We rent automation to small workshops that only need it for a few months, and they keep asking for a robot arm that can work beside people without a fence. I want our own six-axis collaborative arm: 10 kg payload, 1,400 mm reach, about 500 a year. Base, shoulder and elbow should do 150°/s and the wrist joints 180°/s. Every joint should turn a full turn either way, except the elbow, where 160° either way will do. It should come back to a point within ±0.1 mm. It has to feel a touch anywhere along the arm, let people lead it by hand, hold its load when the power is cut, and let us free a trapped person. Work to ISO 10218-1 and ISO/TS 15066.

These arms get knocked, hosed with dust and coolant mist, and sent out again the same week. So IP54, and nothing outside that can snag. A technician must be able to swap a joint's electronics on site without taking the arm apart. Two people carry it, so 42 kg at most. It reaches in past machine doors, so no joint barrel over 180 mm in diameter.

It bolts to our pedestals: a 240 mm square top, four M8 threads on a 180 mm circle, and two 8 mm dowels 184 mm apart. Our cabinet gives 48 V, 30 A at most. The grippers need an ISO 9409-1-50-4-M6 face and an 8-pin M8 socket with 24 V at 1.5 A. Parts and assembly should stay under €9,000 an arm, or the rental rate doesn't work. How you make it and who supplies it is up to you.

---

## What 10 kg at 1,400 mm asks

The reach is split into 704 mm of upper arm, 541 mm of forearm and 155 mm between the last two wrist joints. With the tool turned outward, its face lies √(155² + 162²) = 224 mm from wrist joint J4. The payload then hangs 1,469 mm from the shoulder: 10 × 9.81 × 1.469 = 144 N m. That puts the load's centre at the tool face; every 50 mm further out adds up to 5 N m to J2, J3, J4 and J5. The arm's own weight roughly doubles that. I estimate 285 N m at the shoulder, to be confirmed by weighing.

## Choices that fix the layout

| Question | Taken | Rejected, at the brief's limits |
|---|---|---|
| Gear type | Strain wave | Planetary: 3 arcmin of play is 1.2 mm at 1.4 m |
| Shoulder gear | Size 32, ring Ø110, in a Ø160 barrel | Size 40, ring about Ø135: the barrel grows to 185 mm. Size 25: peaks at 204 N m, under the 285 asked |
| Feeling a touch | Torque sensor at each output | Motor current: gear losses hide (1 − 0.72) × 281 = 79 N m, or 56 N at full reach |
| Elbow | Forearm 180 mm beside the upper arm | Both in one plane: at 160° of bend, two Ø110 tubes overlap for 317 mm |
| Structure | Sand-cast aluminium | Milled from solid: a large housing starts as a 15.7 kg block. Die casting: seven dies for 500 arms a year |

The €9,000 aim decides the last row. It also keeps the joints to three sizes: large for J1 and J2, medium for J3, small for J4 to J6.

## Torque, joint by joint

| Axis | Asked, N m | Joint, rated / peak | Motor at the joint, lasting | Brake at the joint |
|---|---|---|---|---|
| J1 | only to accelerate | 281 / 459 | 3.9 × 120 × 0.72 = 337 | 4.5 × 120 = 540 |
| J2 | 285 | 281 / 459 | 337 | 540 |
| J3 | 119 | 130 / 204 | 1.7 × 100 × 0.76 = 129 | 200 |
| J4 | 28 | 36 / 70 | 36 at 75 % efficiency | 70 |
| J5 | 18 | 36 / 70 | the same | 70 |
| J6 | near 0, load centred | 36 / 70 | the same | 70 |

The asked values include estimated link weights. With about 40 kg m² about J1, 281 N m reaches 150°/s in some 0.4 s. The motors turn at 3,000 rpm in the large and small joints and 2,500 in the elbow.

A crossed roller bearing carries each output, Ø148 outside in the large joint. Its moment rating is a point to confirm on purchase. The upper arm's root, Ø128 with a 5 mm wall, sees 285,000 / 57,200 = 5 MPa. The hard-worked places are the corners where a cover's seam meets the port. They are R10, and R6 in the wrist, and the forearm and the housings of elbow and wrist gain 3 mm of wall behind them. With a plain 4 mm wall the wrist would be worst, at an estimated stress range of 121 MPa, and a crack there would drop the load. The handbook limit for sand-cast A356-T6 is near 120 (±60) at 500 million cycles. At 7 mm the range falls to about 121 × 4 / 7 = 69 MPa, or somewhat more, as the stiffer wall draws load to itself, so its life is to be tested.

## One hollow joint in three sizes

From the output inward lie the torque sensor, bearing, gear, frameless motor, brake, two encoders and drive board. All are hollow, so every cable runs inside. The large shaft's liner is 20.4 mm in bore and passes a supply plug 17.6 mm across its diagonal.

The sensor has four spokes with two separate gauge bridges. A 20-bit encoder reads the output, in steps of 0.008 mm at full reach. A second one, of 17 bits, reads the motor.

## Materials and processes at 500 arms a year

| Pieces | Material | Process | What it asks of the shape |
|---|---|---|---|
| Foot, housings, upper arm, forearm | A356, T6 treated | Sand cast, milled, painted | Cored insides, stock on the bores |
| Gear cases, motor carriers, rear plates, encoder caps | 6061-T6 | Turned, drilled | Round pieces that centre each other |
| Torque sensors | 7075-T6 | Turned, windows milled | Window corners R3.5 to R4.5 |
| Rotor shafts, hollow shafts | 42CrMo4 | Turned, seats ground | Steps between seats |
| Clamp rings | 42CrMo4 | Turned, tapped | Plain ring |
| Covers | PC-ABS | Injection moulded, painted | 2.2 to 3 mm walls, 0.6° draft on bosses |
| Gaskets, seam seals, cable bushes | NBR | Compression moulded | Slight undercuts are allowed, since rubber stretches out of the mould |
| Seam bands | 301 stainless | Laser cut, rolled, polished | Constant section |
| Head base and body | 6061-T6 | Turned; milled | Rounded pocket corners |
| Light ring; windows | Acrylic | Turned; laser cut | Glued in |
| Foot plate | 5052-H32 | Laser cut | Flat |
| Boards | FR4 | Surface mount | Drive boards have their sockets on the cover's side |

Gears, motors, bearings, brakes, encoders, gauges, shaft seals, O-rings, connectors and screws are bought.

## Keeping mist out and hands in

Greased rubber lips close the six moving seams, O-rings the three fixed link seams, and gaskets the seven covers. Radial screws join the links, under sprung steel bands.

With a cover off, after four or six screws, the drive board faces the technician. Three M3 screws hold it, and its leads unplug. No link is parted.

The tool head carries a light ring, two displays, two guiding buttons and the M8 socket.

## Cables and stopping

Three 48 V rails and a CAN pair run from board to board. The motor rail drives. The enable rail alone feeds brakes and gate drivers, so a stop removes both whatever the motors feed back. The control rail keeps the sensors awake. A hold-to-run key in the cabinet feeds only the enable rail, which lifts a chosen brake to free someone. A 48 V, 5 Ah battery in the cabinet backs up this key, the control rail and the cabinet's controller, which tells the boards whose brake to lift; without it a power cut would leave that person trapped. At up to 1.3 A and 1.4 A for the two rails and about 1 A for the controller, it lasts 5 / 3.7 = 1.35 hours.

One rubber bush grips the cores in each joint. In J1, J2, J4 and J5 the supply and bus cores then lie in a slack turn, which winds up and opens as the joint moves. The elbow's run straight down the forearm, and J6's lie in a loop in the tool head.

## Order of assembly

1. Build the motor in its carrier, add gear and bearing, then brake and motor encoder ring.
2. Slide this unit into the housing's nose. Fit sensor and hollow shaft from outside, then encoder cap and board from the cover's side.
3. Stack the joints upward from the foot, leading the cores on before each spigot enters. At each seam, drive the radial screws and spring the band in over them.
4. Plug and fit the head, close its seam in the same way, close the covers, then calibrate and test the brakes.

## Check against the brief

| Target | Verdict |
|---|---|
| 10 kg at 1,400 mm | Met on torque for moving work with the load's centre at the tool face: 285 N m against a 459 peak. The output bearings' moment rating is still to be confirmed. Not shown as a still pose: at rest the gears' friction needn't be overcome, so J2 and J3 ask only 285 / 120 = 2.4 and 119 / 100 = 1.2 N m of motors rated 3.9 and 1.7, but one phase can then carry √2 times the usual current and heat up twice as much, in J3 to 2 × (1.19 / 1.7)² = 98 % of its rated heat, on estimated weights. The links have to be weighed and the windings' heat worked out, or the brakes must take over in still poses. The gear's 281 limits the mean over a work cycle, in which only turning counts. Missed if the work never leaves full reach, as its mean is then about 285: the controller takes the mean from J2's torque sensor and draws the load in before it passes 281 |
| 150 and 180°/s | To be tested at 48 V under load |
| Travel | Missed on the leads' life, the rest to be tested. No stop in the joints limits ±360°, or ±160° at the elbow, and in folded poses the controller keeps the links apart. But 360° over about 0.3 m of wrist lead is 1,200° a metre, where torsion cable is usually rated for 360. Those of J1 and J2, about 0.5 m long, still see 360 / 0.5 = 720, and the elbow's gauge lead, about 0.3 m long, 160 / 0.3 = 533. All these leads need more turns of slack, so that they bend instead of twisting; room for that has to be found |
| ±0.1 mm | To be tested |
| Touch sensing, hand guiding, release, both standards | To be tested. The two safety channels share the control rail and the CAN pair, so their performance level needs proof. A shared 5 V converter that failed with too high a voltage could destroy both, so each has its own, the serial link between them runs through a digital isolator, and their CAN transceivers bear 70 V on the bus. At 150°/s the load moves at 2.62 × 1.469 = 3.8 m/s, too fast for contact. For a blow on the chest ISO/TS 15066 leads to 280 N / √(16.3 kg × 25,000 N/m) = 0.44 m/s, where 16.3 kg comes from half the arm's moving 35 kg and the load, 27.5 kg, against a body's 40. The channels therefore hold every point of arm and load to 0.25 m/s, and allow more only while a safety scanner at the pedestal, wired to the cabinet but not in the model yet, finds nobody near; the forces on other parts of the body, and on a pinched hand, are to be measured and may ask for less |
| Load held without power | Met on torque: 540, 200 and 70 N m against 285, 119 and 28. Closing time to be tested |
| IP54 | To be tested. At the worst tolerances a cover gasket keeps only 0.2 mm of squeeze at the collar; if it leaks there, its bead has to grow. The PC-ABS covers are to be tried with knocks and coolant, and need another plastic if they crack |
| Nothing outside to snag | Met: the only outside leads are the cabinet's and the gripper's |
| Electronics swapped on site | Met for the drive boards, through the covers. Missed for the strain gauges: they sit behind the seam, so the next link has to come off. Will the buyer accept that for this part? |
| 42 kg | Met: 38 kg |
| Barrel 180 mm | Met: 160 mm |
| Pedestal | Met: foot Ø204, connector 105 mm from the axis, holes to the pattern |
| 48 V, 30 A | To be tested. J2 alone at rated torque and full speed draws 281 × 2.62 / 0.72 / 48 = 21 A before motor losses, so the controller staggers the joints' peaks to keep the motor rail under 30 − 1.3 − 1.4 = 27.3 A, as the other two rails share the supply |
| Tool face, gripper supply | Met by the face's sizes and the socket; supply to be tested |
| 500 a year | To be confirmed with suppliers; the processes are chosen for it |
| €9,000 | Not costed, so still open: prices of castings and bought parts and the hours of assembly have to be summed before release. Sand castings and three joint sizes serve it |

Other open points: the castings' fatigue life rests on handbook values until samples have been cycled. The elbow's encoder lead passes its cover by only 0.5 mm, so it needs a clip. The three long screws' holes in each wrist encoder cap leave 0.8 mm to the inside of their legs; if a trial drilling breaks through, they have to move outward.

## Leads still to be reworked

The model that follows doesn't have the further turns of slack yet. The leads of all joints (at the elbow only the gauges'), the still poses, the cost and the buyer's answer on the gauges hold up its release.

design.py (build123d, millimetres) builds the pieces and their assembly, and ends with product, the parts list, where each made piece names the folder of its shop programs. Its other words: bodies: what moves as one, the first standing still; joins: how the copies of a body hold; joints: a tree, each at 0 in the pose drawn; couples: gears, screws, belts and cables; cables: drawn only; order: each copy with the way it comes from, and how far; show: about six seconds of the product at work; stands: false if it is held, hung or bolted down; mounted: what a wall, door or bench holds; bends: pressed aside as the other moves; yearly: how many are made in a year; spec: the ratings, loads, sizes and flows of such a product; drives: what moves each axis; tools: tool points with their payload; tolerances: datums, sizes and fits that matter, by piece. Part 1 of 3:

FILE: design.py
"""Six-axis collaborative robot arm: 10 kg payload, 1400 mm reach, a torque sensor in every joint."""

import math
from collections import defaultdict
from dataclasses import dataclass
from functools import cache
from typing import NamedTuple

from build123d import *


# ---------------------------------------------------------------- axes and pose
SHOULDER_HEIGHT = 186
UPPER_ARM = 704
FOREARM = 541
WRIST_RISE = 155
SHOULDER_OFFSET = 224
ELBOW_OFFSET = 180
TOOL_LENGTH = 162

FOOT_YAW = -10
ARM_YAW = 25
UPPER_ARM_LEAN = -30
FOREARM_LEAN = 25
WRIST_LEAN = 11.5

# ---------------------------------------------------------------- fits and small sizes
SLIP = 0.04  # off a pilot's diameter
PLAY = 0.12  # under a sliding brake disc
SPIGOT_PLAY = 0.06  # of a spigot or an output bearing in its bore
PIN_PLAY = 0.1  # round a dowel that only clocks
CENTRING = 0.01  # off the three pilots between cup and circular spline, which must be coaxial within 0.03
BEARING_PRESS = 0.02  # off the bore for the tail bearing, whose inner ring floats
BEARING_SEAT = 0.01  # onto the shaft in a rotor bearing, held to h5; the outer rings are a sliding fit
SHRINK = 0.1  # stator in its carrier; it is gone at 100 C, so a set screw keys the stator too
LEAD = 0.5  # lead-in chamfer
EDGE = 0.3  # broken edge
PITCH = {2.5: 0.45, 3: 0.5, 4: 0.7, 5: 0.8, 6: 1, 8: 1.25}
CLEARANCE = {2.5: 2.9, 3: 3.4, 4: 4.5, 5: 5.5, 6: 6.6, 8: 9}
CAP_HEAD = {2.5: 4.5, 3: 5.5, 4: 7, 5: 8.5, 6: 10, 8: 13}
SET_KEY = {2.5: 1.3, 4: 2}
HEX_KEY = {2.5: 2, 3: 2.5, 4: 3, 5: 4, 6: 5, 8: 6}
FLAT_HEAD = 2.24  # ISO 10642 head, in diameters


class Bolts(NamedTuple):
    """A circle of screws."""

    count: int
    circle: float
    d: float
    length: float
    start: float = 0

    @property
    def spots(self):
        return [polar(self.circle / 2, self.start + 360 * k / self.count) for k in range(self.count)]


class Holes(NamedTuple):
    """Equal holes along z. They start on the face at z and go the way of depth's sign."""

    name: str
    spots: list
    z: float
    depth: float
    d: float
    kind: str = "through"  # through, tapped through, tapped, reamed through, reamed or counterbore

    @property
    def core(self):
        return round(self.d - PITCH[self.d] + 0.01, 1) if "tapped" in self.kind else self.d

    @property
    def drilled(self):
        return abs(self.depth) + {"tapped": 3 * PITCH.get(self.d, 0), "reamed": 1}.get(self.kind, 0)


class Ball(NamedTuple):
    """A thin sealed ball bearing."""

    name: str
    bore: float
    outside: float
    width: float
    grams: float


def polar(r, angle):
    return r * math.cos(math.radians(angle)), r * math.sin(math.radians(angle))


def both_sides(*spots):
    return tuple((x, side * y) for x, y in spots for side in (1, -1))


B6701, B6703, B6705 = Ball("6701", 12, 18, 4, 3), Ball("6703", 17, 23, 4, 4), Ball("6705", 25, 32, 4, 7)
B6707, B6710 = Ball("6707", 35, 44, 5, 15), Ball("6710", 50, 62, 6, 34)

# ---------------------------------------------------------------- the three joint sizes
SEAM_GAP = 1
SEAL_REBATE = 2.6, 1.5  # in the nose, round the output bearing: width and depth
SEAL_PRESS = 0.5  # how far the next link bends the lip back
GREASE_SEAL, GREASE_GROOVE = 1, (1.35, 0.75)  # cord of the O-rings that close the gear; the width of their room, and what they are squeezed to
GREASE_LAND = 1  # between a pilot and such a groove
SPIGOT_SEAL = 1.5  # cord of the O-ring in a fixed seam
SPIGOT_GROOVE = 1.5, 2, 1.15  # from the flange, width, and what the cord is squeezed to
KEY_DEPTH = 3  # of a seam's dowel, from the port's floor and into the spigot
DOWEL_REACH = 4  # into the piece that it clocks
LAND = 2.5  # from a port's end to its band
GROOVE_DEPTH = 1
BAND_THICKNESS = 0.8
BAND_GAP = 1
BAND_EDGE = 0.2  # broken all along, as the band is polished
BAND_PRELOAD = 15  # degrees that it is rolled further than it sits
SCREW_SINK = 0.25
PILOT = 2.5
REGISTER = 2  # of the gear case in the output bearing
CASE_PLAY = 0.4  # of the gear case in the housing
CUP_RECESS = 1
SHIM = 0.15  # friction shim under the cup
CASE_WEB = 8
HUB_REACH = 2  # of the wave generator's hub into the carrier
SHOULDER = 1  # beside a ball bearing's ring
RETAINER = 0.85, 1.4  # the front bearing's retaining ring: thickness, and how far it covers the bearing
RETAINER_GROOVE = 0.9, 0.6  # width and depth
HEAT_RING, HEAT_GAP = 0.5, 0.4  # the thermal pad between motor carrier and gear case, and what it is squeezed to
STATOR_SCREW, KEYWAY_DEPTH = (4, 6), 1.5
PLATE_THICKNESS = 7
PLATE_SPIGOT = 2
PLATE_BOSS = 1.5  # toward the rotor, round the rear bearing
WAVE_SPRING, WAVE_FREE, WAVE_PRESS = 2, 3.5, 0.25
HUB_START, HUB_END = 0.5, 5.5  # of the brake disc's hub, from the rear plate
DISC_FLOAT = 0.3
DISC_STEP, RING_STEP = 0.5, 2  # the bores of brake disc and motor encoder ring are so much smaller than the rear bearing's
RING_GAP = 0.4  # between brake, motor encoder ring and output encoder ring
RING_HUB = 3.5  # takes a set screw
RING_TRACK = 1.2
RING_SCREW = 2.5
ENCODER_GAP = 0.8
READER_STEP = 6, 3.8  # in the cap: width and height
CAP_PILOT = 1.5
CAP_WEB = 2.5
CAP_LEGS = 75, 180, 285  # unevenly spaced, so that cap, reader and board fit one way only
CAP_THREAD = 5.3  # of its screws in the rear plate
POST, POST_OFFSET = 6.5, 3.6  # a board's post, and how far it and the cap's screw stand from the middle of a leg
BOARD_THICKNESS = 1.6
BOARD_LIFT = 3.8
BOARD_CORNER = 3
HEAT_PAD, HEAT_PAD_SPAN = 4.5, (70, 190)  # under the bridge: thickness and angles
BUSH_LENGTH, BUSH_FLANGE, BUSH_RIM = 4, 1, 1.5
BUSH_PRESS, BUSH_GRIP = 0.3, 0.2  # on the diameters of the bore and of each core
BUSH_SLIT = 0.4  # in diameters of its core
LINER_WALL, LINER_FLARE = 0.3, 1
STANDOFF_FLATS = 4.5
STANDOFF_THREAD = 5


@dataclass(frozen=True)
class Size:
    name: str
    radius: float
    wall: float
    spigot: float  # also the output bearing's outside
    spigot_length: float
    band: float
    seam: Bolts  # radial
    key: float  # length of the seam's dowel
    rim: float
    web: float
    hub: float
    spoke: float
    window_corner: float
    pocket: tuple  # for the gauges in each spoke: diameter, and thickness of its floor
    pilot: float
    hub_bolts: Bolts
    bearing_width: float
    raceway: float
    bearing_bolts: Bolts
    flange: float
    collar: float
    gear: int
    ratio: int
    gear_pitch: float
    gear_ring: float
    gear_width: float
    gear_bolts: Bolts
    cup_length: float
    cup_boss: float
    boss_thickness: float
    cup_bolts: Bolts
    cup_pins: Bolts
    cam_bolts: Bolts
    cam_web: float
    carrier: float
    carrier_wall: float
    stator: float
    stator_bore: float
    stack: float
    end_turn: float
    rotor_bore: float
    press: float  # onto the ground seats in the rotor and in the torque sensor
    flats: float  # in the brake disc's hub
    front: Ball
    rear: Ball
    tail: Ball  # carries the hollow shaft beside the encoder
    tube: float
    tube_bore: float
    ring_flat: float  # from the axis, on the hollow shaft; it leaves a shoulder of 0.6 or more
    cable_bore: float  # in the cap
    shaft_bore: float
    lip_seal: tuple
    plate_bolts: Bolts
    brake: float
    brake_length: float
    post_radius: float
    leg: float
    cap_screw: float
    board: float
    board_edge: float  # toward the port
    wire: float
    lead: float
    leads: int  # of the motor
    lead_radius: float
    ratings: dict

    def __hash__(self):
        return hash(self.name)

    cup_start = property(lambda j: j.bearing_width - CUP_RECESS)
    cup_end = property(lambda j: j.cup_start + j.cup_length)
    ring_start = property(lambda j: j.cup_end - j.gear_width)
    shaft_start = property(lambda j: j.cup_end - 1)
    stack_start = property(lambda j: j.cup_end + j.carrier_wall + 1 + j.end_turn)
    plate_start = property(lambda j: j.stack_start + j.stack + j.end_turn + 1)
    plate_end = property(lambda j: j.plate_start + PLATE_THICKNESS)
    brake_end = property(lambda j: j.plate_end + j.brake_length)
    bearing_start = property(lambda j: j.plate_start - PLATE_BOSS)
    cap_start = property(lambda j: j.plate_end - CAP_PILOT)
    motor_ring_start = property(lambda j: j.brake_end + RING_GAP)
    shaft_end = property(lambda j: j.motor_ring_start + RING_HUB)
    output_ring_start = property(lambda j: j.shaft_end + RING_GAP)
    reader_start = property(lambda j: j.output_ring_start + RING_TRACK + ENCODER_GAP)
    reader_end = property(lambda j: j.reader_start + BOARD_THICKNESS)
    web_start = property(lambda j: j.reader_end + READER_STEP[1])
    web_end = property(lambda j: j.web_start + CAP_WEB)
    board_start = property(lambda j: j.web_end + BOARD_LIFT)
    bush_start = property(lambda j: j.web_start + j.tail.width + 0.5 + BUSH_LENGTH)
    seat_depth = property(lambda j: j.bearing_width + j.flange)
    register = property(lambda j: j.raceway + 7)
    collar_bore = property(lambda j: j.carrier + 2)
    groove_radius = property(lambda j: j.radius - GROOVE_DEPTH)
    seam_depth = property(lambda j: LAND + j.band / 2)
    brake_bolts = property(lambda j: Bolts(3, j.brake - 8, 3, 10))
    board_end = property(lambda j: j.board_start + BOARD_THICKNESS)
    lead_hole = property(lambda j: round(j.lead + 1, 1))
    cup_screw_seat = property(lambda j: PILOT + 0.5 + j.cup_bolts.d)  # its head stays clear of the torque sensor
    clamp = property(lambda j: j.cup_screw_seat + j.cup_bolts.length - j.cup_start - j.boss_thickness)
    dowel = property(lambda j: j.seam.d)
    hub_dowel_length = property(lambda j: j.web + SEAM_GAP + DOWEL_REACH)
    case_dowel_length = property(lambda j: 2 * j.dowel + 6)
    gear_dowel_length = property(lambda j: 4 * j.gear_bolts.d + 4)
    window = property(lambda j: j.spigot / 2 - j.rim - 0.5)  # outer radius of the torque sensor's windows
    cap_bore = property(lambda j: j.brake + 1)
    cap = property(lambda j: 2 * j.post_radius + 8)


# The large joint's 281 N m is its gear's limit for the mean over a work cycle; its motor holds 3.9 x 120 x 0.72 = 337 N m for good
LARGE = Size(
    "Large", radius=80, wall=8, spigot=148, spigot_length=16, band=13, seam=Bolts(12, 0, 5, 12, 15), key=8,
    rim=8, web=15, hub=96, spoke=18, window_corner=4.5, pocket=(9, 2), pilot=60, hub_bolts=Bolts(12, 80, 6, 25, 15),
    bearing_width=20, raceway=110, bearing_bolts=Bolts(12, 136, 5, 30, 15), flange=5, collar=12,
    gear=32, ratio=120, gear_pitch=81, gear_ring=110, gear_width=14, gear_bolts=Bolts(16, 100, 5, 30),
    cup_length=30, cup_boss=54, boss_thickness=4, cup_bolts=Bolts(8, 40, 8, 20), cup_pins=Bolts(2, 46, 4, 16, 22.5), cam_bolts=Bolts(6, 41, 4, 12), cam_web=6,
    carrier=120, carrier_wall=9, stator=108, stator_bore=68, stack=25, end_turn=5, rotor_bore=44, press=0.06, flats=32, front=B6710, rear=B6707, tail=B6705,
    tube=25, tube_bore=21, ring_flat=11.7, cable_bore=21, shaft_bore=27, lip_seal=(32, 4), plate_bolts=Bolts(6, 114, 3, 10, 30),
    brake=76, brake_length=16, post_radius=42.5, leg=24, cap_screw=35, board=92, board_edge=42, wire=3, lead=2, leads=6, lead_radius=42.5,
    ratings=dict(rated=281, peak=459, speed=150, motor=3.9, brake=4.5,
                 grams=dict(outer=1000, inner=1020, ring=410, cup=138, cam=340, stator=880, rotor=300, brake=420, disc=45)))
# The elbow's motor gives its 1.7 N m at 16 kPa in an air gap 52 across and 25 long, as a shut motor does for good
MEDIUM = Size(
    "Medium", radius=59, wall=5, spigot=108, spigot_length=14, band=11, seam=Bolts(12, 0, 4, 10, 15), key=8,
    rim=6.5, web=13, hub=72, spoke=12, window_corner=4.5, pocket=(6, 2), pilot=44, hub_bolts=Bolts(12, 58, 5, 20, 15),
    bearing_width=16, raceway=80, bearing_bolts=Bolts(12, 99, 4, 25, 15), flange=4, collar=10,
    gear=25, ratio=100, gear_pitch=63, gear_ring=85, gear_width=10, gear_bolts=Bolts(16, 75, 4, 25),
    cup_length=26, cup_boss=40, boss_thickness=3, cup_bolts=Bolts(8, 30, 6, 16), cup_pins=Bolts(2, 34, 3, 14, 22.5), cam_bolts=Bolts(4, 29.5, 3, 10), cam_web=5,
    carrier=90, carrier_wall=8, stator=80, stator_bore=53, stack=25, end_turn=4, rotor_bore=32, press=0.05, flats=22.5, front=B6707, rear=B6705, tail=B6703,
    tube=18, tube_bore=15, ring_flat=8.4, cable_bore=15, shaft_bore=20, lip_seal=(24, 3), plate_bolts=Bolts(6, 85, 2.5, 8, 30),
    brake=60, brake_length=14, post_radius=34.5, leg=20, cap_screw=30, board=76, board_edge=34, wire=2.4, lead=2, leads=3, lead_radius=34,
    ratings=dict(rated=130, peak=204, speed=150, motor=1.7, brake=2,
                 grams=dict(outer=440, inner=430, ring=180, cup=65, cam=170, stator=430, rotor=200, brake=230, disc=22)))
SMALL = Size(
    "Small", radius=47, wall=4, spigot=86, spigot_length=12, band=9, seam=Bolts(8, 0, 3, 8, 22.5), key=6,
    rim=5.5, web=9, hub=54, spoke=10, window_corner=3.5, pocket=(6, 1.5), pilot=32, hub_bolts=Bolts(8, 43, 4, 16, 22.5),
    bearing_width=12, raceway=60, bearing_bolts=Bolts(8, 77, 3, 20, 22.5), flange=3.5, collar=9,
    gear=17, ratio=100, gear_pitch=43, gear_ring=60, gear_width=6.5, gear_bolts=Bolts(16, 54, 3, 20),
    cup_length=20, cup_boss=29, boss_thickness=2.5, cup_bolts=Bolts(8, 21, 4, 12), cup_pins=Bolts(2, 24.5, 2, 10, 22.5), cam_bolts=Bolts(4, 20.5, 2.5, 8), cam_web=4.5,
    carrier=68, carrier_wall=7, stator=58, stator_bore=34, stack=12, end_turn=3.5, rotor_bore=23, press=0.04, flats=14.7, front=B6705, rear=B6703, tail=B6701,
    tube=12, tube_bore=9.6, ring_flat=5.4, cable_bore=10, shaft_bore=13, lip_seal=(16, 3), plate_bolts=Bolts(3, 63, 2.5, 8, 15),
    brake=48, brake_length=11, post_radius=27, leg=16, cap_screw=30, board=64, board_edge=27, wire=1.8, lead=1.5, leads=3, lead_radius=26.6,
    ratings=dict(rated=36, peak=70, speed=180, motor=0.48, brake=0.7,
                 grams=dict(outer=230, inner=180, ring=65, cup=25, cam=45, stator=150, rotor=35, brake=110, disc=9)))
SIZES = LARGE, MEDIUM, SMALL


class Socket(NamedTuple):
    """A socket on a board: the middle of its row of pins, and the row's angle."""

    x: float
    y: float
    turn: float

    def pins(self, count, pitch):
        return [tuple(c + s for c, s in zip(self, polar((k - (count - 1) / 2) * pitch, self.turn))) for k in range(count)]


def ringed(r, angle):
    return Socket(*polar(r, angle), angle + 90)


class Plug(NamedTuple):
    """A keyed plug that lies on the board and points to the port."""

    name: str
    width: float  # of its socket
    pitch: float
    heights: tuple  # of its rows of contacts
    reach: float  # beyond the board's edge, when mated
    plus: int = 1  # the side of the plus pole in a male socket


XT60, XT30 = Plug("XT60", 16.8, 7.2, (4.1,), 18, -1), Plug("XT30", 14.6, 5, (2.6,), 14)  # 30 A and 15 A lasting, twice that at peak
NANO_FIT = Plug("Nano-Fit", 7.2, 2.5, (2,), 8)  # 8 A; it passes the wrist's bore
MEGA_FIT, MR30 = Plug("Mega-Fit", 19, 5.7, (3.8, 9.5), 14), Plug("MR30", 16.6, 3.5, (2.6,), 12)  # 2 x 23 A and 15 A a phase
CONTACT = 8  # how far a motor or supply lead's contact reaches into its socket
PEGS = {MEGA_FIT: (3, 8.5, 11.4), NANO_FIT: (1.7, 3.2, 2.5)}  # of a socket: diameter, distance from its front, and from each other
BRAKE_PLUG = Plug("ZE", 12.8, 1.5, (2.5,), 3)  # brake coil and winding thermistor
BUS_PITCH, BUS_PLUG = 1.5, 9  # JST ZE, 2 A 100 V, upright: pitch and mated height
SIDE_PLUG = 2.2, 5  # JST GH, lying: the height of its contacts, and its reach from the socket's middle
PAIR, SIGNAL_CABLE, SIGNAL_WIRE = 1.8, 1.5, 1
BEND = 3.3  # a cable's bend radius, in diameters

PLUGS = {LARGE: (MEGA_FIT, XT60, XT60), MEDIUM: (MR30, XT60, XT60), SMALL: (MR30, XT30, NANO_FIT)}  # motor, supply through the port, supply through the shaft
MOTOR_SOCKET = {LARGE: 20.5, MEDIUM: 23, SMALL: 19.5}  # its place along the board's edge
SIGNAL_SOCKETS = {
    LARGE: {"shaft rails": Socket(1, -17.6, 0), "shaft bus": Socket(-8, -15.8, 0), "port bus": Socket(11.8, -17.8, 270), "gauges": Socket(-15.2, -25.4, 270), "encoder": ringed(40.5, 230)},
    MEDIUM: {"shaft rails": Socket(-9.8, 13.6, 180), "shaft bus": Socket(10.4, 10.4, 270), "port bus": Socket(12.4, 21.8, 270), "gauges": Socket(-9.6, -19, 90), "encoder": ringed(32.5, 235)},
    SMALL: {"shaft rails": Socket(-0.6, -12.4, 0), "shaft bus": Socket(8.4, 7.8, 0), "port bus": Socket(9.6, -12.8, 90), "gauges": Socket(1.8, -22.6, 90), "encoder": ringed(26, 250)}}


@cache
def edge_sockets(j):
    """Side by side on the edge toward the port, where a finger reaches them with the cover off: the plug and its y."""
    motor, port, shaft = PLUGS[j]
    sockets, y = {}, MOTOR_SOCKET[j] + motor.width / 2
    for name, plug in ("motor", motor), ("port power", port), ("shaft power", shaft), ("brake", BRAKE_PLUG):
        sockets[name] = plug, y - plug.width / 2
        y -= plug.width
    return sockets


def inlet_socket(j):
    """The supply comes in at a male socket: through the hollow shaft in J1 and J2, through the port in the others."""
    return "shaft power" if j is LARGE else "port power"


def pole(j, socket, core):
    """The y of the plus or minus contact in a supply socket."""
    plug, y = edge_sockets(j)[socket]
    return y + plug.plus * plug.pitch / 2 * (1 if (socket == inlet_socket(j)) == (core == "plus") else -1)


# ---------------------------------------------------------------- housings and covers
# An elbow's origin is where its two axes meet: the barrel runs along -z, the port along +x, and the cover lies above z = 0
PORT_STEP = 0.3  # the port is so much slimmer than the barrel that it blends into
BLEND = 10
BORE_STOCK = 2.5  # a cast bore is so much smaller, a side; what is left of it is the spigot's shoulder
GASKET = 2, 2.4  # its bead's height on the seam and on the collar
GASKET_GAP = 1.5, 1.8  # what the cover leaves of them
GASKET_WEB, BEAD_WIDTH, GASKET_INSET = 1.1, 1.6, 0.4
WELL_FLOOR = 2
MOULD_DRAFT = 0.6


class Cover(NamedTuple):
    name: str
    size: Size
    wall: float
    sink: float  # of the dome's centre under the seam
    end: float  # where the seam meets the port's collar
    slant: float
    corner: float  # radius between seam and collar, round which the arm's load flows
    spots: tuple
    screw: float
    taper: float = 0
    root: float = 0  # radius where a long rib, its boss and the dome meet
    mouth: float = 0  # radius that blunts the edge where a well leaves the dome at a flat angle

    screw_length = property(lambda c: 2 * c.screw + 2)
    thread_depth = property(lambda c: 2.5 * c.screw - 2)
    lug = property(lambda c: c.thread_depth + c.screw + 1)
    stop = property(lambda c: CLEARANCE[c.screw] + 2.5)
    tangent = property(lambda c: c.corner * tan((90 - c.slant) / 2))  # what the corner takes of the seam, and of the collar


class Elbow(NamedTuple):
    name: str
    cover: Cover
    nose: float
    port: float
    pad: float = 0  # what the wall gains on the inside, behind the cover's corners

    size = property(lambda e: e.cover.size)


LIP = 2  # of the arms' end flanges
UPPER_ARM_RADII = 64, 52
UPPER_ARM_WALL = 5
FOREARM_TIP = 39
FOREARM_WALL = 4.5
PAD, PAD_LENGTH, PAD_RUN_OUT = 3, 24, 14  # behind the covers' corners at elbow and wrist

LARGE_COVER = Cover("Large", LARGE, 3, 5.5, 60, 8, 10, both_sides(polar(72, 152), polar(72, 100), polar(72, 48)), 4, root=1, mouth=0.3)
MEDIUM_COVER = Cover("Medium", MEDIUM, 2.5, 4, 46, 8, 10, both_sides(polar(51, 135), (34, 45)), 3)
SMALL_COVER = Cover("Small", SMALL, 2.2, 3, 44, 8, 6, both_sides((-28.5, 26.5), (35, 32)), 3)
LARGE_HOUSING = Elbow("Large housing", LARGE_COVER, nose=92, port=131)
ELBOW_HOUSING = Elbow("Elbow housing", MEDIUM_COVER, nose=93, port=92, pad=PAD)
WRIST_HOUSING = Elbow("Wrist housing", SMALL_COVER, nose=74, port=88, pad=PAD)
TOOL_HOUSING = Elbow("Tool joint housing", SMALL_COVER, nose=81, port=WRIST_RISE - WRIST_HOUSING.nose - SEAM_GAP, pad=PAD)
HOUSINGS = LARGE_HOUSING, ELBOW_HOUSING, WRIST_HOUSING, TOOL_HOUSING

WRIST_OFFSET = WRIST_HOUSING.nose + SEAM_GAP + WRIST_HOUSING.port
UPPER_ARM_TUBE = UPPER_ARM - LARGE_HOUSING.port - ELBOW_HOUSING.port
FOREARM_REACH = FOREARM - WRIST_HOUSING.port
FOREARM_TAPER = (MEDIUM.radius - PORT_STEP - FOREARM_TIP) / FOREARM_REACH
ELBOW_COVER = Cover("Elbow", MEDIUM, 2.5, 1.5, 46, 17, 10, both_sides((-31, 30), (33, 30)), 4, FOREARM_TAPER, root=1)
FOREARM_ELBOW = Elbow("Forearm", ELBOW_COVER, nose=ELBOW_OFFSET - ELBOW_HOUSING.nose - SEAM_GAP, port=FOREARM_REACH, pad=PAD)

# ---------------------------------------------------------------- foot
FOOT_RADIUS = 102
FOOT_RIM = 11
FOOT_FLARE = 42
FOOT_HEIGHT = SHOULDER_HEIGHT - LARGE_HOUSING.nose - SEAM_GAP
FOOT_BORE = 147
CAST_DRAFT = 1.2
FLOOR_BOLTS = Bolts(4, 180, 8, 0, 45)
POCKET_WIDTH = 22
POCKET_CIRCLE = 185
DOWEL = 8
FOOT_RECESS = 168, 6
FOOT_PLATE = 2.5
FOOT_PLATE_BOLTS = Bolts(6, 159, 3, 8)
FOOT_SEAL, FOOT_SEAL_ROOM = (150, 2), 1.5  # the O-ring over the plate: bore and cord, and what it is squeezed to
FOOT_REBATE = FOOT_SEAL[0] + 2 * FOOT_SEAL[1]
INLET_HEIGHT = 57
INLET_FACE = 85
INLET_PAD, INLET_SPOT = 36, 30
INLET_THREAD = 20, 1.5

# ---------------------------------------------------------------- tool head; z runs from its sleeve's end to the tool face
HEAD_RADIUS = SMALL.radius
HEAD_LENGTH = TOOL_LENGTH - TOOL_HOUSING.nose - SEAM_GAP
LIGHT_START, BODY_START, LOBE_START, BODY_END = 13, 25, 49, 73
LIGHT_RING = 97, 90
LIGHT_GAP = 0.15
LIGHT_SEAL, LIGHT_SEAL_ROOM = 1.5, 1.15  # the O-ring's cord, and what it is squeezed to
NECK = 82
HEAD_CAVITY, CAVITY_END = 66, 66
HEAD_BOLTS = Bolts(8, 72, 3, 16, 22.5)
HEAD_BOLT_GRIP = 8
HEAD_DOWEL = 3, 8, polar(HEAD_BOLTS.circle / 2, 90)
BASE_RECESS, BASE_FLOOR, BASE_BORE = 60, 23, 36  # the bore lets a finger reach the tool board's socket
STRIP_HOLE = 4, 19  # diameter and place of the light strip's lead hole
TOOL_POSTS = Bolts(3, 46, 3, 6, 60)
TOOL_BOARD, TOOL_BOARD_LIFT = 60, 8
TOOL_BOARD_START = BODY_START + 3 + TOOL_BOARD_LIFT
TOOL_BOARD_END = TOOL_BOARD_START + BOARD_THICKNESS
TOOL_SOCKETS = {"bus": Socket(4, 0, 0), "strip": Socket(-9, 0, 90), "tool": Socket(-14.8, 0, 90),  # bus and strip face the joint
                "left display": Socket(0, 23, 0), "right display": Socket(0, -24, 0), "left button": Socket(23, 3.6, 90), "right button": Socket(23, -3.6, 90)}
LOBE_WIDTH, LOBE_HEIGHT, LOBE_CORNER, LOBE_ROOT = 70, 69, 18, 6.5
HEAD_CHAMFER = 1.5
WIRE_NOTCH = 34, 13  # from the cavity to the buttons
BUTTON_HEIGHT = 45
BUTTON_Z = (LOBE_START + BODY_END) / 2
BUTTON_THREAD = 16, 1
WINDOW = 42, 35, 4  # width, length, corner
WINDOW_Z, WINDOW_FLOOR, WINDOW_THICKNESS = 48.5, 40.5, 2
DISPLAY = 31, 26, 3.5
DISPLAY_FLOOR = 36.5
DISPLAY_LEAD = 6
SOCKET_Z, SOCKET_FACE, SOCKET_SPOT, SOCKET_THREAD = 56, 42, 12, (8, 1)  # M8 tool socket
TOOL_SPIGOT, TOOL_RECESS, TOOL_RECESS_DEPTH = 63, 31.5, 6  # ISO 9409-1-50-4-M6
TOOL_BOLTS = Bolts(4, 50, 6, 8, 45)  # ISO 9409-1-50-4-M6
TOOL_PIN = 6  # ISO 9409-1-50-4-M6


# ================================================================ helpers
UP = (Align.CENTER, Align.CENTER, Align.MIN)
DOWN = (Align.CENTER, Align.CENTER, Align.MAX)


def tan(angle):
    return math.tan(math.radians(angle))


def chamfered(corners):
    """The points of an outline whose corners (r, z, c) are cut off by c."""
    points = []
    for k, (r, z, *cut) in enumerate(corners):
        for other in (corners[k - 1], corners[(k + 1) % len(corners)]) if cut else ():
            share = cut[0] / math.dist((r, z), other[:2])
            points.append((r + (other[0] - r) * share, z + (other[1] - z) * share))
        points += [] if cut else [(r, z)]
    return points


def half_section(corners, plane=Plane.XZ):
    """The sketch that is revolved about z."""
    with BuildSketch(plane) as sketch:
        with BuildLine():
            Polyline(chamfered(corners), close=True)
        make_face()
    return sketch.sketch


def port_section(corners):
    """The sketch that is revolved about x."""
    return half_section(corners, Plane((0, 0, 0), x_dir=(0, 0, 1), z_dir=(0, 1, 0)))


def ring_section(inside, outside, start, end, edge=0):
    cut = (edge,) if edge else ()
    return half_section([(inside / 2, start, *cut), (outside / 2, start, *cut), (outside / 2, end, *cut), (inside / 2, end, *cut)])


def drills(*patterns):
    """What the drills, taps and reamers take out."""
    cutters = []
    for holes in patterns:
        way, r, core = math.copysign(1, holes.depth), holes.d / 2, holes.core / 2
        outline = [(0, 0), (r, 0), (r, holes.depth), (0, holes.depth)]
        if holes.kind in ("tapped", "reamed"):
            outline[3:] = [(core, holes.depth)] * (core < r) + [(core, way * holes.drilled), (0, way * (holes.drilled + 0.6 * core))]
        cutter = Solid.revolve(half_section(outline).face(), 360, Axis.Z)
        cutters += [Pos(x, y, holes.z) * cutter for x, y in holes.spots]
    return cutters


def clearance(name, bolts, z, depth):
    return Holes(name, bolts.spots, z, depth, CLEARANCE[bolts.d])


def seam_places(j, radius):
    """The radial screws of a seam, in a frame on the port's end face whose z points out of the port."""
    return [Rot(0, 0, j.seam.start + 360 * k / j.seam.count) * Pos(radius, 0, -j.seam_depth) * Rot(0, 90, 0) for k in range(j.seam.count)]


def seam_countersink(j):
    return FLAT_HEAD * j.seam.d + 2 * SCREW_SINK


def key_angle(j):
    return 360 / j.seam.count


def key_place(j, radius):
    """A seam's dowel stands in the port's wall between two screws, under the band."""
    return Rot(0, 0, key_angle(j)) * Pos(radius, 0, KEY_DEPTH - j.spigot_length) * Rot(0, 90, 0)


def key_notch(j):
    """Width and floor of the notch in a spigot that takes the dowel."""
    return j.dowel + SLIP, KEY_DEPTH + j.dowel / 2 + 0.5 - j.spigot_length


def port_cutters(j, frame):
    """A port is bored for the spigot, grooved for the band, and drilled under it for the screws and the dowel."""
    r, sink, hole = j.spigot / 2, seam_countersink(j) / 2, CLEARANCE[j.seam.d] / 2
    bore = half_section([(0, 0), (r + LEAD, 0), (r, -LEAD), (r, -j.spigot_length), (0, -j.spigot_length)])
    groove = ring_section(2 * j.groove_radius, 2 * j.radius + 4, -LAND - j.band, -LAND)
    screw = half_section([(0, 0.05), (sink + 0.05, 0.05), (hole, hole - sink), (hole, -j.rim), (0, -j.rim)])
    dowel = half_section([(0, 0.5), (j.dowel / 2, 0.5), (j.dowel / 2, -j.rim), (0, -j.rim)])
    bore, groove, screw, dowel = (Solid.revolve(s.face(), 360, Axis.Z) for s in (bore, groove, screw, dowel))
    return [frame * bore, frame * groove, frame * key_place(j, j.groove_radius) * dowel, *(frame * at * screw for at in seam_places(j, j.groove_radius))]


def spigot_notch(j, frame):
    width, floor = key_notch(j)
    return frame * Rot(0, 0, key_angle(j)) * Solid.make_box(j.rim + 3, width, j.spigot_length + floor, Plane((j.spigot / 2 - j.rim - 2, -width / 2, -j.spigot_length)))


def spigot_groove(j, frame):
    start, width, squeezed = SPIGOT_GROOVE
    return frame * Solid.revolve(ring_section(j.spigot - 2 * squeezed, j.spigot + 1, -start - width, -start).face(), 360, Axis.Z)


def spigot_threads(j, frame):
    return [frame * at * Solid.make_cylinder(j.seam.d / 2, j.rim + 3, Plane((0, 0, 1), z_dir=(0, 0, -1))) for at in seam_places(j, j.spigot / 2)]


def port_frame(elbow):
    return Pos(elbow.port, 0, 0) * Rot(0, 90, 0)


def nose_frame(elbow):
    return Pos(0, 0, -elbow.nose) * Rot(180, 0, 0)


# ================================================================ castings
# A356, solution treated and aged to T6 before machining; the skins are dressed and filled under the paint
def foot_skin(stock=0):
    top = LARGE.radius - PORT_STEP
    neck = top + (FOOT_HEIGHT - FOOT_FLARE) * tan(CAST_DRAFT)
    with BuildPart() as skin:
        revolve(half_section([(0, -stock), (FOOT_RADIUS + stock * tan(CAST_DRAFT), -stock), (FOOT_RADIUS - FOOT_RIM * tan(CAST_DRAFT), FOOT_RIM), (neck, FOOT_FLARE),
                              (top - stock * tan(CAST_DRAFT), FOOT_HEIGHT + stock), (0, FOOT_HEIGHT + stock)]), Axis.Z)
        circles = skin.edges().filter_by(GeomType.CIRCLE).sort_by(Axis.Z)
        fillet(circles[2], BLEND)
        fillet(skin.edges().filter_by(GeomType.CIRCLE).sort_by(Axis.Z)[1], 4)
        with BuildSketch(Pos(0, INLET_FACE + 2, INLET_HEIGHT) * Rot(CAST_DRAFT, 0, 0) * Plane.XZ.location):  # the connector's pad
            with BuildLine():
                half, foot = INLET_PAD / 2, FOOT_RIM - INLET_HEIGHT
                Polyline((half, 0), (half + 2, foot), (-half - 2, foot), (-half, 0))
                ThreePointArc((-half, 0), (0, half), (half, 0))
            make_face()
        extrude(amount=INLET_PAD / 2)
    return skin.part


def foot_room(stock=0):
    sleeve, shoulder = LARGE.spigot / 2 - BORE_STOCK, FOOT_HEIGHT - LARGE.spigot_length - 4
    with BuildPart() as room:
        revolve(half_section([(0, -stock), (FOOT_BORE / 2, -stock), (FOOT_BORE / 2, shoulder - 8), (sleeve, shoulder), (sleeve, FOOT_HEIGHT + stock), (0, FOOT_HEIGHT + stock)]), Axis.Z)
    return room.part


def foot_holes():
    dowels = [polar(FLOOR_BOLTS.circle / 2 + 2, angle) for angle in (0, 180)]
    return [clearance("floor bolt holes", FLOOR_BOLTS, 0, FOOT_RIM + 1), Holes("dowel holes", dowels, 0, 8, DOWEL, "reamed"),
            Holes("foot plate threads", FOOT_PLATE_BOLTS.spots, FOOT_RECESS[1], 7, FOOT_PLATE_BOLTS.d, "tapped")]


@cache
def make_foot():
    with BuildPart() as foot:
        add(foot_skin())
        add(foot_room(), mode=Mode.SUBTRACT)
        Cylinder(FOOT_RECESS[0] / 2, FOOT_RECESS[1], align=UP, mode=Mode.SUBTRACT)
        Cylinder(FOOT_REBATE / 2, FOOT_RECESS[1] + FOOT_SEAL_ROOM, align=UP, mode=Mode.SUBTRACT)
        with BuildSketch(Plane.XY.offset(FOOT_RIM)):
            with PolarLocations(POCKET_CIRCLE / 2 + POCKET_WIDTH / 2, FLOOR_BOLTS.count, FLOOR_BOLTS.start):
                SlotCenterToCenter(POCKET_WIDTH, POCKET_WIDTH)
        extrude(amount=FOOT_HEIGHT, mode=Mode.SUBTRACT)
        with Locations(Pos(0, INLET_FACE, INLET_HEIGHT) * Rot(-90, 0, 0)):
            Cylinder(INLET_SPOT / 2, 5, align=UP, mode=Mode.SUBTRACT)
            Cylinder(INLET_THREAD[0] / 2, INLET_PAD / 2, align=DOWN, mode=Mode.SUBTRACT)
        add(drills(*foot_holes()), mode=Mode.SUBTRACT)
        add(port_cutters(LARGE, Pos(0, 0, FOOT_HEIGHT)), mode=Mode.SUBTRACT)
    return foot.part


@cache
def make_foot_plate():
    with BuildPart() as plate:
        Cylinder(FOOT_RECESS[0] / 2 - 0.5, FOOT_PLATE, align=UP)
        add(drills(clearance("screw holes", FOOT_PLATE_BOLTS, 0, FOOT_PLATE)), mode=Mode.SUBTRACT)
    return plate.part


def seam_space(cover, lift=0, back=0):
    """All that lies above the seam and short of the slanted collar, with the round corner between them."""
    far, end = 2 * cover.size.radius, cover.end - back
    with BuildPart() as space:
        extrude(half_section([(-far, lift), (end + lift * tan(cover.slant), lift), (end + far * tan(cover.slant), far), (-far, far)]), far, both=True)
        fillet(space.edges().filter_by(Axis.Y).group_by(Axis.Z)[0].sort_by(Axis.X)[-1], cover.corner - (lift + back) / 2)
    return space.part


def lug_outline(cover, width, reach):
    """A tongue from each cover screw out to the wall."""
    with BuildSketch() as lugs:
        for x, y in cover.spots:
            out, angle = (math.hypot(x, y), math.degrees(math.atan2(y, x))) if x < 0 else (abs(y) + x * cover.taper, math.copysign(90, y))
            with Locations(Pos(x, y) * Rot(0, 0, angle)):
                Circle(width / 2)
                Rectangle(reach - out, width, align=(Align.MIN, Align.CENTER))
    return lugs.sketch


def lug_width(cover):
    return 2 * cover.screw + 2


def corner_pads(elbow, bore):
    """A flat on each side of the port's cored bore, which runs out both ways"""
    cover = elbow.cover
    middle = cover.end - cover.tangent / 2
    with BuildPart() as pads:
        with BuildSketch():
            with Locations(Pos(middle, bore - middle * cover.taper) * Rot(0, 0, 180 - math.degrees(math.atan(cover.taper)))):
                Trapezoid(PAD_LENGTH + 4 * PAD_RUN_OUT, 2 * elbow.pad, math.degrees(math.atan2(elbow.pad, PAD_RUN_OUT)))
            mirror(about=Plane.XZ)
        extrude(amount=bore, both=True)
    return pads.part


def elbow_skin(elbow, port_outline, stock=0):
    """Barrel and port with the blend between them; above the seam only the port's half."""
    radius = elbow.size.radius
    with BuildPart() as port:
        revolve(port_section([(0, 0), *port_outline]), Axis.X)
    with BuildPart() as skin:
        with Locations((0, 0, -elbow.nose - stock)):
            Cylinder(radius, elbow.nose + stock + radius + 2 * BLEND, rotation=(0, 0, 180), align=UP)
        add(port.part)
        fillet(skin.edges().filter_by(GeomType.BSPLINE), BLEND)
        split(bisect_by=Plane.XY, keep=Keep.BOTTOM)
        add(port.part.split(Plane.XY, Keep.TOP))
    return skin.part


def housing_skin(elbow, stock=0):
    r = elbow.size.radius - PORT_STEP
    return elbow_skin(elbow, [(r, 0), (r, elbow.port + stock), (0, elbow.port + stock)], stock)


def housing_room(elbow, stock=0):
    """The cored inside, with the collar for the drive unit and the lugs for the cover"""
    j, cover = elbow.size, elbow.cover
    inside, sleeve, shoulder = j.radius - j.wall, j.spigot / 2 - BORE_STOCK, elbow.port - j.spigot_length - 3
    seat, back = j.seat_depth - elbow.nose, j.seat_depth + j.collar - elbow.nose
    with BuildPart() as room:
        revolve(port_section([(0, 0), (inside - PORT_STEP, 0), (inside - PORT_STEP, shoulder - 6), (sleeve, shoulder), (sleeve, elbow.port + stock), (0, elbow.port + stock)]), Axis.X)
        if elbow.pad:
            add(corner_pads(elbow, inside - PORT_STEP), mode=Mode.SUBTRACT)
        with Locations((0, 0, back + 2)):
            Cylinder(j.radius - 1, j.radius, align=DOWN, mode=Mode.SUBTRACT)
        bore = j.collar_bore / 2 - 0.75 * stock
        revolve(half_section([(0, -elbow.nose - stock), (sleeve, -elbow.nose - stock), (sleeve, seat - stock), (bore, seat - stock), (bore, back),
                              (inside - 2, back), (inside, back + 2), (inside, stock), (0, stock)], Plane.XZ.rotated((0, 0, 180))), Axis.Z)
        extrude(Pos(0, 0, -cover.lug) * lug_outline(cover, lug_width(cover), inside + 1), cover.lug + stock + 1, mode=Mode.SUBTRACT)
    return room.part


def cover_threads(cover):
    return Holes("cover threads", cover.spots, 0, -cover.thread_depth, cover.screw, "tapped")


def collar_threads(elbow):
    j = elbow.size
    return Holes("output bearing threads", j.bearing_bolts.spots, j.seat_depth - elbow.nose, j.collar + 1, j.bearing_bolts.d, "tapped through")


def bearing_dowel(j):
    """It clocks output bearing and gear case in the housing."""
    return [polar(j.bearing_bolts.circle / 2, 180)]


def collar_dowel_hole(elbow):
    j = elbow.size
    return Holes("dowel hole", bearing_dowel(j), j.seat_depth - elbow.nose, j.collar + 1, j.dowel + PIN_PLAY)


@cache
def make_housing(elbow):
    j = elbow.size
    with BuildPart() as housing:
        add(housing_skin(elbow))
        add(seam_space(elbow.cover), mode=Mode.SUBTRACT)
        add(housing_room(elbow), mode=Mode.SUBTRACT)
        r, seat, rebate, floor = (j.spigot + SPIGOT_PLAY) / 2, j.seat_depth - elbow.nose, j.spigot / 2 + SEAL_REBATE[0], SEAL_REBATE[1] - elbow.nose
        revolve(half_section([(0, -elbow.nose), (rebate, -elbow.nose), (rebate, floor), (r, floor, LEAD), (r, seat), (0, seat)]), Axis.Z, mode=Mode.SUBTRACT)
        add(drills(collar_threads(elbow), collar_dowel_hole(elbow), cover_threads(elbow.cover)), mode=Mode.SUBTRACT)
        add(port_cutters(j, port_frame(elbow)), mode=Mode.SUBTRACT)
    return housing.part


def arm_end(j, tube, face, way, stock=0):
    """Outline from a tube's wall over its flange to the spigot's end; the flange's face lies at face and the spigot points along way."""
    flange, spigot, tip = j.radius - PORT_STEP, (j.spigot - SPIGOT_PLAY) / 2 + stock, face + way * (j.spigot_length - 0.5 + stock)
    slope = 0.3 * (flange - tube)
    corner = [(spigot, tip)] if stock else [(spigot, tip - way * LEAD), (spigot - LEAD, tip)]
    return [(tube, face - way * (LIP + slope + 3)), (tube + 2, face - way * (LIP + slope)), (flange - 1, face - way * (LIP + 1)), (flange, face - way * LIP),
            (flange, face + way * stock * 0.8), (spigot, face + way * stock), *corner, (0, tip + way * stock * 0.8)]


def arm_end_room(j, inside, face, way, stock=0):
    bore = min(j.spigot / 2 - j.rim, inside + j.rim)
    return [(inside, face - way * (LIP + 3)), (bore, face), (bore, face + way * (j.spigot_length + 2 * stock)), (0, face + way * (j.spigot_length + 2 * stock))]


def upper_arm_skin(stock=0):
    with BuildPart() as skin:
        revolve(half_section([*arm_end(LARGE, UPPER_ARM_RADII[0], 0, -1, stock)[::-1], *arm_end(MEDIUM, UPPER_ARM_RADII[1], UPPER_ARM_TUBE, 1, stock)]), Axis.Z)
    return skin.part


def upper_arm_room(stock=0):
    low, high = (r - UPPER_ARM_WALL for r in UPPER_ARM_RADII)
    with BuildPart() as room:
        revolve(half_section([*arm_end_room(LARGE, low, 0, -1, stock)[::-1], *arm_end_room(MEDIUM, high, UPPER_ARM_TUBE, 1, stock)]), Axis.Z)
    return room.part


UPPER_ARM_ENDS = (LARGE, Location()), (MEDIUM, Pos(0, 0, UPPER_ARM_TUBE) * Rot(180, 0, 0))
FOREARM_END = Pos(FOREARM_REACH, 0, 0) * Rot(0, -90, 0) * Rot(0, 0, 180)


@cache
def make_upper_arm():
    with BuildPart() as arm:
        add(upper_arm_skin())
        add(upper_arm_room(), mode=Mode.SUBTRACT)
        for j, frame in UPPER_ARM_ENDS:
            add([*spigot_threads(j, frame), spigot_notch(j, frame), spigot_groove(j, frame)], mode=Mode.SUBTRACT)
    return arm.part


def forearm_skin(stock=0):
    return elbow_skin(FOREARM_ELBOW, [(MEDIUM.radius - PORT_STEP, 0), *arm_end(SMALL, FOREARM_TIP, FOREARM_REACH, 1, stock)], stock)


def forearm_room(stock=0):
    j, nose, cover = MEDIUM, FOREARM_ELBOW.nose, ELBOW_COVER
    inside, sleeve, shoulder = j.radius - FOREARM_WALL, j.spigot / 2 - BORE_STOCK, j.spigot_length + 3 - nose
    with BuildPart() as room:
        revolve(port_section([(0, 0), (inside - PORT_STEP, 0), *arm_end_room(SMALL, FOREARM_TIP - FOREARM_WALL, FOREARM_REACH, 1, stock)]), Axis.X)
        add(corner_pads(FOREARM_ELBOW, inside - PORT_STEP), mode=Mode.SUBTRACT)
        revolve(half_section([(0, -nose - stock), (sleeve, -nose - stock), (sleeve, shoulder), (inside, shoulder + 6), (inside, stock), (0, stock)], Plane.XZ.rotated((0, 0, 180))), Axis.Z)
        extrude(Pos(0, 0, -cover.lug) * lug_outline(cover, lug_width(cover), inside + 1), cover.lug + stock, mode=Mode.SUBTRACT)
    return room.part


@cache
def make_forearm():
    with BuildPart() as arm:
        add(forearm_skin())
        add(seam_space(ELBOW_COVER), mode=Mode.SUBTRACT)
        add(forearm_room(), mode=Mode.SUBTRACT)
        add(drills(cover_threads(ELBOW_COVER)), mode=Mode.SUBTRACT)
        add(port_cutters(MEDIUM, nose_frame(FOREARM_ELBOW)), mode=Mode.SUBTRACT)
        add([*spigot_threads(SMALL, FOREARM_END), spigot_notch(SMALL, FOREARM_END), spigot_groove(SMALL, FOREARM_END)], mode=Mode.SUBTRACT)
    return arm.part


# ================================================================ covers, gaskets, bands and seals
def capsule(cover, inset=0):
    """A dome that runs out into the port; its axis rises to meet the port's at the collar."""
    r = cover.size.radius - PORT_STEP - inset
    run, lean = 1.5 * cover.size.radius, math.degrees(math.atan(cover.taper))
    with BuildPart() as body:
        with BuildSketch(Plane.XZ):
            with BuildLine():
                dome = CenterArc((0, 0), r, 180, 90 + lean)
                Polyline(dome @ 1, (run, (dome @ 1).Y + (run - (dome @ 1).X) * cover.taper), (run, 0), dome @ 0)
            make_face()
        revolve(axis=Axis.X)
    rise = math.degrees(math.atan2(cover.sink, cover.end + cover.size.radius * tan(cover.slant)))
    return body.part.rotate(Axis.Y, -rise).translate((0, 0, -cover.sink))


def well_radius(cover):
    return CAP_HEAD[cover.screw] / 2 + 0.5

def cover_bosses(cover):
    """A tube round each screw well, tied to the wall by a rib"""
    height, r = cover.size.radius, well_radius(cover) + 0.6 * cover.wall
    with BuildPart() as bosses:
        with Locations([(x, y, -1) for x, y in cover.spots]):
            Cone(r, r + height * tan(MOULD_DRAFT), height, align=UP)
        extrude(Pos(0, 0, -1) * lug_outline(cover, 0.6 * cover.wall, cover.size.radius), height, taper=-MOULD_DRAFT)
    return bosses.part


def cover_wells(cover):
    height, r, hole, floor = cover.size.radius, well_radius(cover), CLEARANCE[cover.screw] / 2, GASKET_GAP[0] + WELL_FLOOR
    with BuildPart() as well:
        revolve(half_section([(0, -2), (hole, -2), (hole, floor), (r, floor), (r + height * tan(MOULD_DRAFT), floor + height), (0, floor + height)]), Axis.Z)
    return [Pos(x, y) * well.part for x, y in cover.spots]


def cover_skin(cover):
    with BuildPart() as skin:
        add(capsule(cover))
        add(seam_space(cover, *GASKET_GAP), mode=Mode.INTERSECT)
        add(cover_wells(cover), mode=Mode.SUBTRACT)
        if cover.mouth:
            fillet(skin.edges(Select.NEW).filter_by(GeomType.BSPLINE), cover.mouth)
    return skin.part


def is_corner(part, edge):
    normals = [face.normal_at(edge @ 0.5) for face in part.faces() if edge in face.edges()]
    return normals[0].get_angle(normals[-1]) > 10


def cover_room(cover):
    with BuildPart() as room:
        add(capsule(cover, cover.wall))
        split(bisect_by=Plane.XY)
        add(cover_bosses(cover), mode=Mode.SUBTRACT)
        if cover.root:
            fillet(room.edges().filter_by(lambda edge: edge.center().Z > GASKET_GAP[0] and is_corner(room.part, edge)), cover.root)
    return room.part


@cache
def make_cover(cover):
    with BuildPart() as shell:
        add(cover_skin(cover))
        add(cover_room(cover), mode=Mode.SUBTRACT)
        with BuildSketch():  # stops that the screws draw onto the lugs
            with Locations(cover.spots):
                Circle(cover.stop / 2)
                Circle(CLEARANCE[cover.screw] / 2, mode=Mode.SUBTRACT)
        extrude(amount=GASKET_GAP[0] + WELL_FLOOR / 2)
    return shell.part


@cache
def make_gasket(cover):  # 40 Shore A; only the bead is squeezed, which also rings each of the cover's stops and so seals its screw
    with BuildPart() as opening:
        add(capsule(cover, cover.size.wall))
        extrude(Pos(0, 0, -1) * lug_outline(cover, lug_width(cover) + 1, cover.size.radius), 4, mode=Mode.SUBTRACT)
    with BuildPart() as over_web:
        add(capsule(cover, GASKET_INSET + BEAD_WIDTH))
        add(seam_space(cover, GASKET_WEB, GASKET_WEB), mode=Mode.INTERSECT)
        with Locations(cover.spots):
            Cylinder(lug_width(cover) / 2, 2 * GASKET[0], align=UP, mode=Mode.SUBTRACT)
    with BuildPart() as gasket:
        add(capsule(cover, GASKET_INSET))
        add(seam_space(cover), mode=Mode.INTERSECT)
        for room in seam_space(cover, *GASKET), over_web.part, opening.part:
            add(room, mode=Mode.SUBTRACT)
        add(drills(Holes("eyes", cover.spots, -1, 2 + GASKET[0], cover.stop + 0.3)), mode=Mode.SUBTRACT)
    return gasket.part


def band_width(j):
    return j.band - 0.4


def band_angle(j):
    return round(360 - math.degrees(BAND_GAP / j.groove_radius), 1)


@cache
def make_band(j):
    with BuildPart() as band:
        revolve(ring_section(2 * j.groove_radius, 2 * (j.groove_radius + BAND_THICKNESS), 0, band_width(j), BAND_EDGE), Axis.Z, band_angle(j))
    return band.part


def seam_seal_profile(j):
    """A foot that is glued into the nose's rebate, and a lip 0.75 thick that leans outward on the next link's end face, clear of its cast edge."""
    r, floor, tip = j.spigot / 2, SEAL_REBATE[1], -SEAM_GAP - SEAL_PRESS
    return [(r + 0.1, floor), (r + 1.9, floor), (r + 1.9, 0.8), (r + 1, 0.5), (r + 2.5, tip + 0.4), (r + 2.2, tip), (r + 1.8, tip), (r + 0.1, 0.3)]


@cache
def make_seam_seal(j):  # 50 Shore A, greased; only the lip bends, with about 0.01 N a mm, so the torque sensor hardly feels it
    with BuildPart() as seal:
        revolve(half_section(seam_seal_profile(j)), Axis.Z)
    return seal.part


@cache
def make_o_ring(bore, cord):
    with BuildPart() as seal:
        Torus((bore + cord) / 2, cord / 2)
    return seal.part


def spigot_seal(j):
    return j.spigot - 2 * SPIGOT_SEAL, SPIGOT_SEAL


def grease_seal(j, name):
    """Bore and cord. The spline's ring encloses both of its faces and all its screw holes; the hub's closes the cup's bore, pins and screws."""
    return {"spline": j.gear_ring, "case": j.register + 2 * GREASE_LAND, "hub": j.pilot + 2 * GREASE_LAND}[name], GREASE_SEAL


def grease_groove(j, name, start):
    bore, (width, depth) = grease_seal(j, name)[0], GREASE_GROOVE
    return ring_section(bore, bore + 2 * width, start, start + depth)


# ================================================================ turned pieces of a joint
def sensor_profile(j):
    """Only the raised hub lies on the output bearing; it runs out in a flat cone inside the roots of the spokes, which stand free."""
    bore, spigot, rim, pilot = j.tube / 2 + 0.5, (j.spigot - SPIGOT_PLAY) / 2, j.spigot / 2 - j.rim, (j.pilot - SLIP) / 2
    return [(bore, -j.web, EDGE), (rim, -j.web), (rim, -j.spigot_length, EDGE), (spigot, -j.spigot_length, LEAD), (spigot, 0, EDGE),
            (j.hub / 2 - 0.5, 0), (hub_land(j), SEAM_GAP), (pilot, SEAM_GAP), (pilot, SEAM_GAP + PILOT, LEAD), (bore, SEAM_GAP + PILOT, EDGE)]


def hub_land(j):
    return round((j.hub_bolts.circle + CLEARANCE[j.hub_bolts.d]) / 2 + 1, 1)


def hub_dowel(j):
    return [(j.hub_bolts.circle / 2, 0)]


def sensor_holes(j):
    return [clearance("hub screw holes", j.hub_bolts, -j.web, j.web + SEAM_GAP), Holes("dowel hole", hub_dowel(j), -j.web, j.web + SEAM_GAP, j.dowel, "reamed through")]


def gauge_radius(j):
    return (j.hub / 2 + j.window) / 2


def gauge_pockets(j):
    """From both faces of each spoke. The gauges lie on the outer floor, in the plane that the arm's overturning moment doesn't stretch."""
    spots, (d, floor) = [polar(gauge_radius(j), 90 * k) for k in range(4)], j.pocket
    return [Holes("gauge pockets", spots, -j.web, j.web / 2, d, "counterbore"), Holes("back pockets", spots, 0, floor - j.web / 2, d, "counterbore")]


def sensor_window(j):
    """One of the four windows that leave the measuring spokes."""
    with BuildSketch() as window:
        Circle(j.window)
        Circle(j.hub / 2, mode=Mode.SUBTRACT)
        with Locations((j.spoke / 2, j.spoke / 2)):
            Rectangle(j.spigot, j.spigot, align=Align.MIN, mode=Mode.INTERSECT)
        fillet(window.vertices(), j.window_corner)
    return window.sketch


@cache
def make_torque_sensor(j):
    with BuildPart() as sensor:
        revolve(half_section(sensor_profile(j)), Axis.Z)
        for quarter in range(4):
            extrude(Rot(0, 0, 90 * quarter) * sensor_window(j), j.web, dir=(0, 0, -1), mode=Mode.SUBTRACT)
        add(drills(*sensor_holes(j), *gauge_pockets(j)), mode=Mode.SUBTRACT)
        add([*spigot_threads(j, Location()), spigot_notch(j, Location())], mode=Mode.SUBTRACT)
    return sensor.part


SHAFT_COLLAR = 2


def hollow_shaft_seats(j):
    """Radii of the ground seats for the torque sensor, for lip seal and encoder ring, and for the tail bearing, which floats on it."""
    return (j.tube + 1 + j.press) / 2, j.tube / 2, (j.tail.bore - SLIP / 2) / 2


def hollow_shaft_profile(j):
    bore, (seat, r, tail), hub = j.tube_bore / 2, hollow_shaft_seats(j), j.web + SEAM_GAP + PILOT
    step, end = (z + SEAM_GAP + j.web for z in (j.web_start - 1, j.web_start + j.tail.width - 0.5))
    return [(bore, -SHAFT_COLLAR, LEAD), (r + 1.5, -SHAFT_COLLAR, EDGE), (r + 1.5, 0), (seat, 0), (seat, hub - 1), (r, hub), (r, step - LEAD), (tail, step),
            (tail, end, EDGE), (bore, end, EDGE)]


def ring_seat(j):
    """Where on the hollow shaft its flat ends."""
    return j.output_ring_start + SEAM_GAP + j.web


@cache
def make_hollow_shaft(j):
    with BuildPart() as shaft:
        revolve(half_section(hollow_shaft_profile(j)), Axis.Z)
        with Locations((0, -j.ring_flat, ring_seat(j))):  # the flat keys the output encoder ring, and its end is the ring's shoulder
            Box(j.tube, j.tube, j.web_end, align=(Align.CENTER, Align.MAX, Align.MIN), mode=Mode.SUBTRACT)
    return shaft.part


def clamp_ring_profile(j):
    bore, r = j.tube / 2 + 1, j.cup_boss / 2
    return [(bore, 0, EDGE), (r, 0, 0.8), (r, j.clamp, EDGE), (bore, j.clamp, EDGE)]


def clamp_ring_holes(j):
    return [Holes("cup screw threads", j.cup_bolts.spots, j.clamp, -j.clamp, j.cup_bolts.d, "tapped through"), Holes("pin holes", j.cup_pins.spots, j.clamp, -j.clamp, j.cup_pins.d)]


@cache
def make_clamp_ring(j):  # the edge toward the diaphragm is relieved
    with BuildPart() as ring:
        revolve(half_section(clamp_ring_profile(j)), Axis.Z)
        add(drills(*clamp_ring_holes(j)), mode=Mode.SUBTRACT)
    return ring.part


def gear_case_profile(j):
    """Its register centres the circular spline on the output bearing."""
    seat, flange, body = j.ring_start - j.bearing_width, (j.spigot - CASE_PLAY) / 2, j.carrier / 2
    mouth, bore, register = j.raceway / 2 + 1.5, j.gear_pitch / 2 + 2, (j.register - CENTRING) / 2
    return [(mouth, -REGISTER, EDGE), (register, -REGISTER, LEAD), (register, 0), (flange, 0, EDGE), (flange, j.flange, LEAD), (body, j.flange), (body, seat + PILOT),
            (j.gear_ring / 2, seat + PILOT, EDGE), (j.gear_ring / 2, seat), (bore, seat, EDGE), (bore, seat - CASE_WEB, EDGE), (mouth, seat - CASE_WEB)]


def gear_spots(j):
    """One of the circular spline's holes takes a dowel, which clocks the motor; the others take screws."""
    return j.gear_bolts.spots[1:], j.gear_bolts.spots[:1]


def gear_case_holes(j):
    (screw_spots, dowel_spots), web = gear_spots(j), j.ring_start - j.bearing_width - CASE_WEB
    return [clearance("bearing screw holes", j.bearing_bolts, 0, j.flange), Holes("gear screw holes", screw_spots, web, CASE_WEB, CLEARANCE[j.gear_bolts.d]),
            Holes("dowel hole", bearing_dowel(j), 0, j.flange, j.dowel, "reamed through"), Holes("motor dowel hole", dowel_spots, web, CASE_WEB, j.gear_bolts.d, "reamed through")]


@cache
def make_gear_case(j):
    with BuildPart() as case:
        revolve(half_section(gear_case_profile(j)), Axis.Z)
        add(drills(*gear_case_holes(j)), mode=Mode.SUBTRACT)
    return case.part


def front_seat(j):
    return j.front.outside / 2


def stator_screw_place(j):
    """On the carrier's outside, over the middle of the stack."""
    return Pos(j.carrier / 2, 0, j.stack_start + j.stack / 2 - j.cup_end) * Rot(0, 90, 0)


def carrier_profile(j):
    """The skirt centres the circular spline and leads the motor's heat past it; the front bearing goes in from the gear's side."""
    seat, stator, step, rim = front_seat(j), (j.stator - SHRINK) / 2, j.stack_start - j.cup_end, j.plate_start + PLATE_SPIGOT - j.cup_end
    skirt, shoulder = PILOT + HEAT_GAP - j.gear_width, HUB_REACH + j.front.width
    rebate, floor = j.gear_ring / 2 + GREASE_GROOVE[0], skirt - HEAT_GAP + GREASE_GROOVE[1]
    return [(seat, 0, EDGE), (j.gear_ring / 2, 0), (j.gear_ring / 2, floor, EDGE), (rebate, floor), (rebate, skirt), (j.carrier / 2, skirt, EDGE), (j.carrier / 2, rim, EDGE), (stator, rim, LEAD),
            (stator, step), (j.stator / 2 - 0.6, step), (j.stator / 2 - 0.6, j.carrier_wall), (seat - SHOULDER, j.carrier_wall), (seat - SHOULDER, shoulder), (seat, shoulder)]


PLATE_DOWEL, PLATE_DOWEL_SEAT = 8, 5  # its length, and how much of it is in the carrier


def plate_dowel(j):
    """It clocks the rear plate, and with it cap and drive board."""
    return [polar(j.plate_bolts.circle / 2, 180)]


def carrier_holes(j):
    (screw_spots, dowel_spots), rim = gear_spots(j), j.plate_start + PLATE_SPIGOT - j.cup_end
    return [Holes("gear threads", screw_spots, 0, j.carrier_wall, j.gear_bolts.d, "tapped through"),
            Holes("motor dowel hole", dowel_spots, 0, DOWEL_REACH + 1, j.gear_bolts.d + 2 * PIN_PLAY, "counterbore"),
            Holes("rear plate threads", j.plate_bolts.spots, rim, 2 - j.plate_bolts.length, j.plate_bolts.d, "tapped"),
            Holes("rear plate dowel hole", plate_dowel(j), rim, -PLATE_DOWEL_SEAT, j.plate_bolts.d, "reamed")]


@cache
def make_motor_carrier(j):
    with BuildPart() as carrier:
        revolve(half_section(carrier_profile(j)), Axis.Z)
        revolve(ring_section(j.front.bore, 2 * (front_seat(j) + RETAINER_GROOVE[1]), HUB_REACH - RETAINER_GROOVE[0], HUB_REACH), Axis.Z, mode=Mode.SUBTRACT)
        add(drills(*carrier_holes(j)), mode=Mode.SUBTRACT)
        with Locations(stator_screw_place(j)):
            Cylinder(STATOR_SCREW[0] / 2, (j.carrier - j.stator) / 2 + 1, align=DOWN, mode=Mode.SUBTRACT)
    return carrier.part


def disc_stop(j):
    """From here on the brake disc floats on the rotor shaft."""
    return j.plate_end - j.shaft_start + HUB_START - DISC_FLOAT
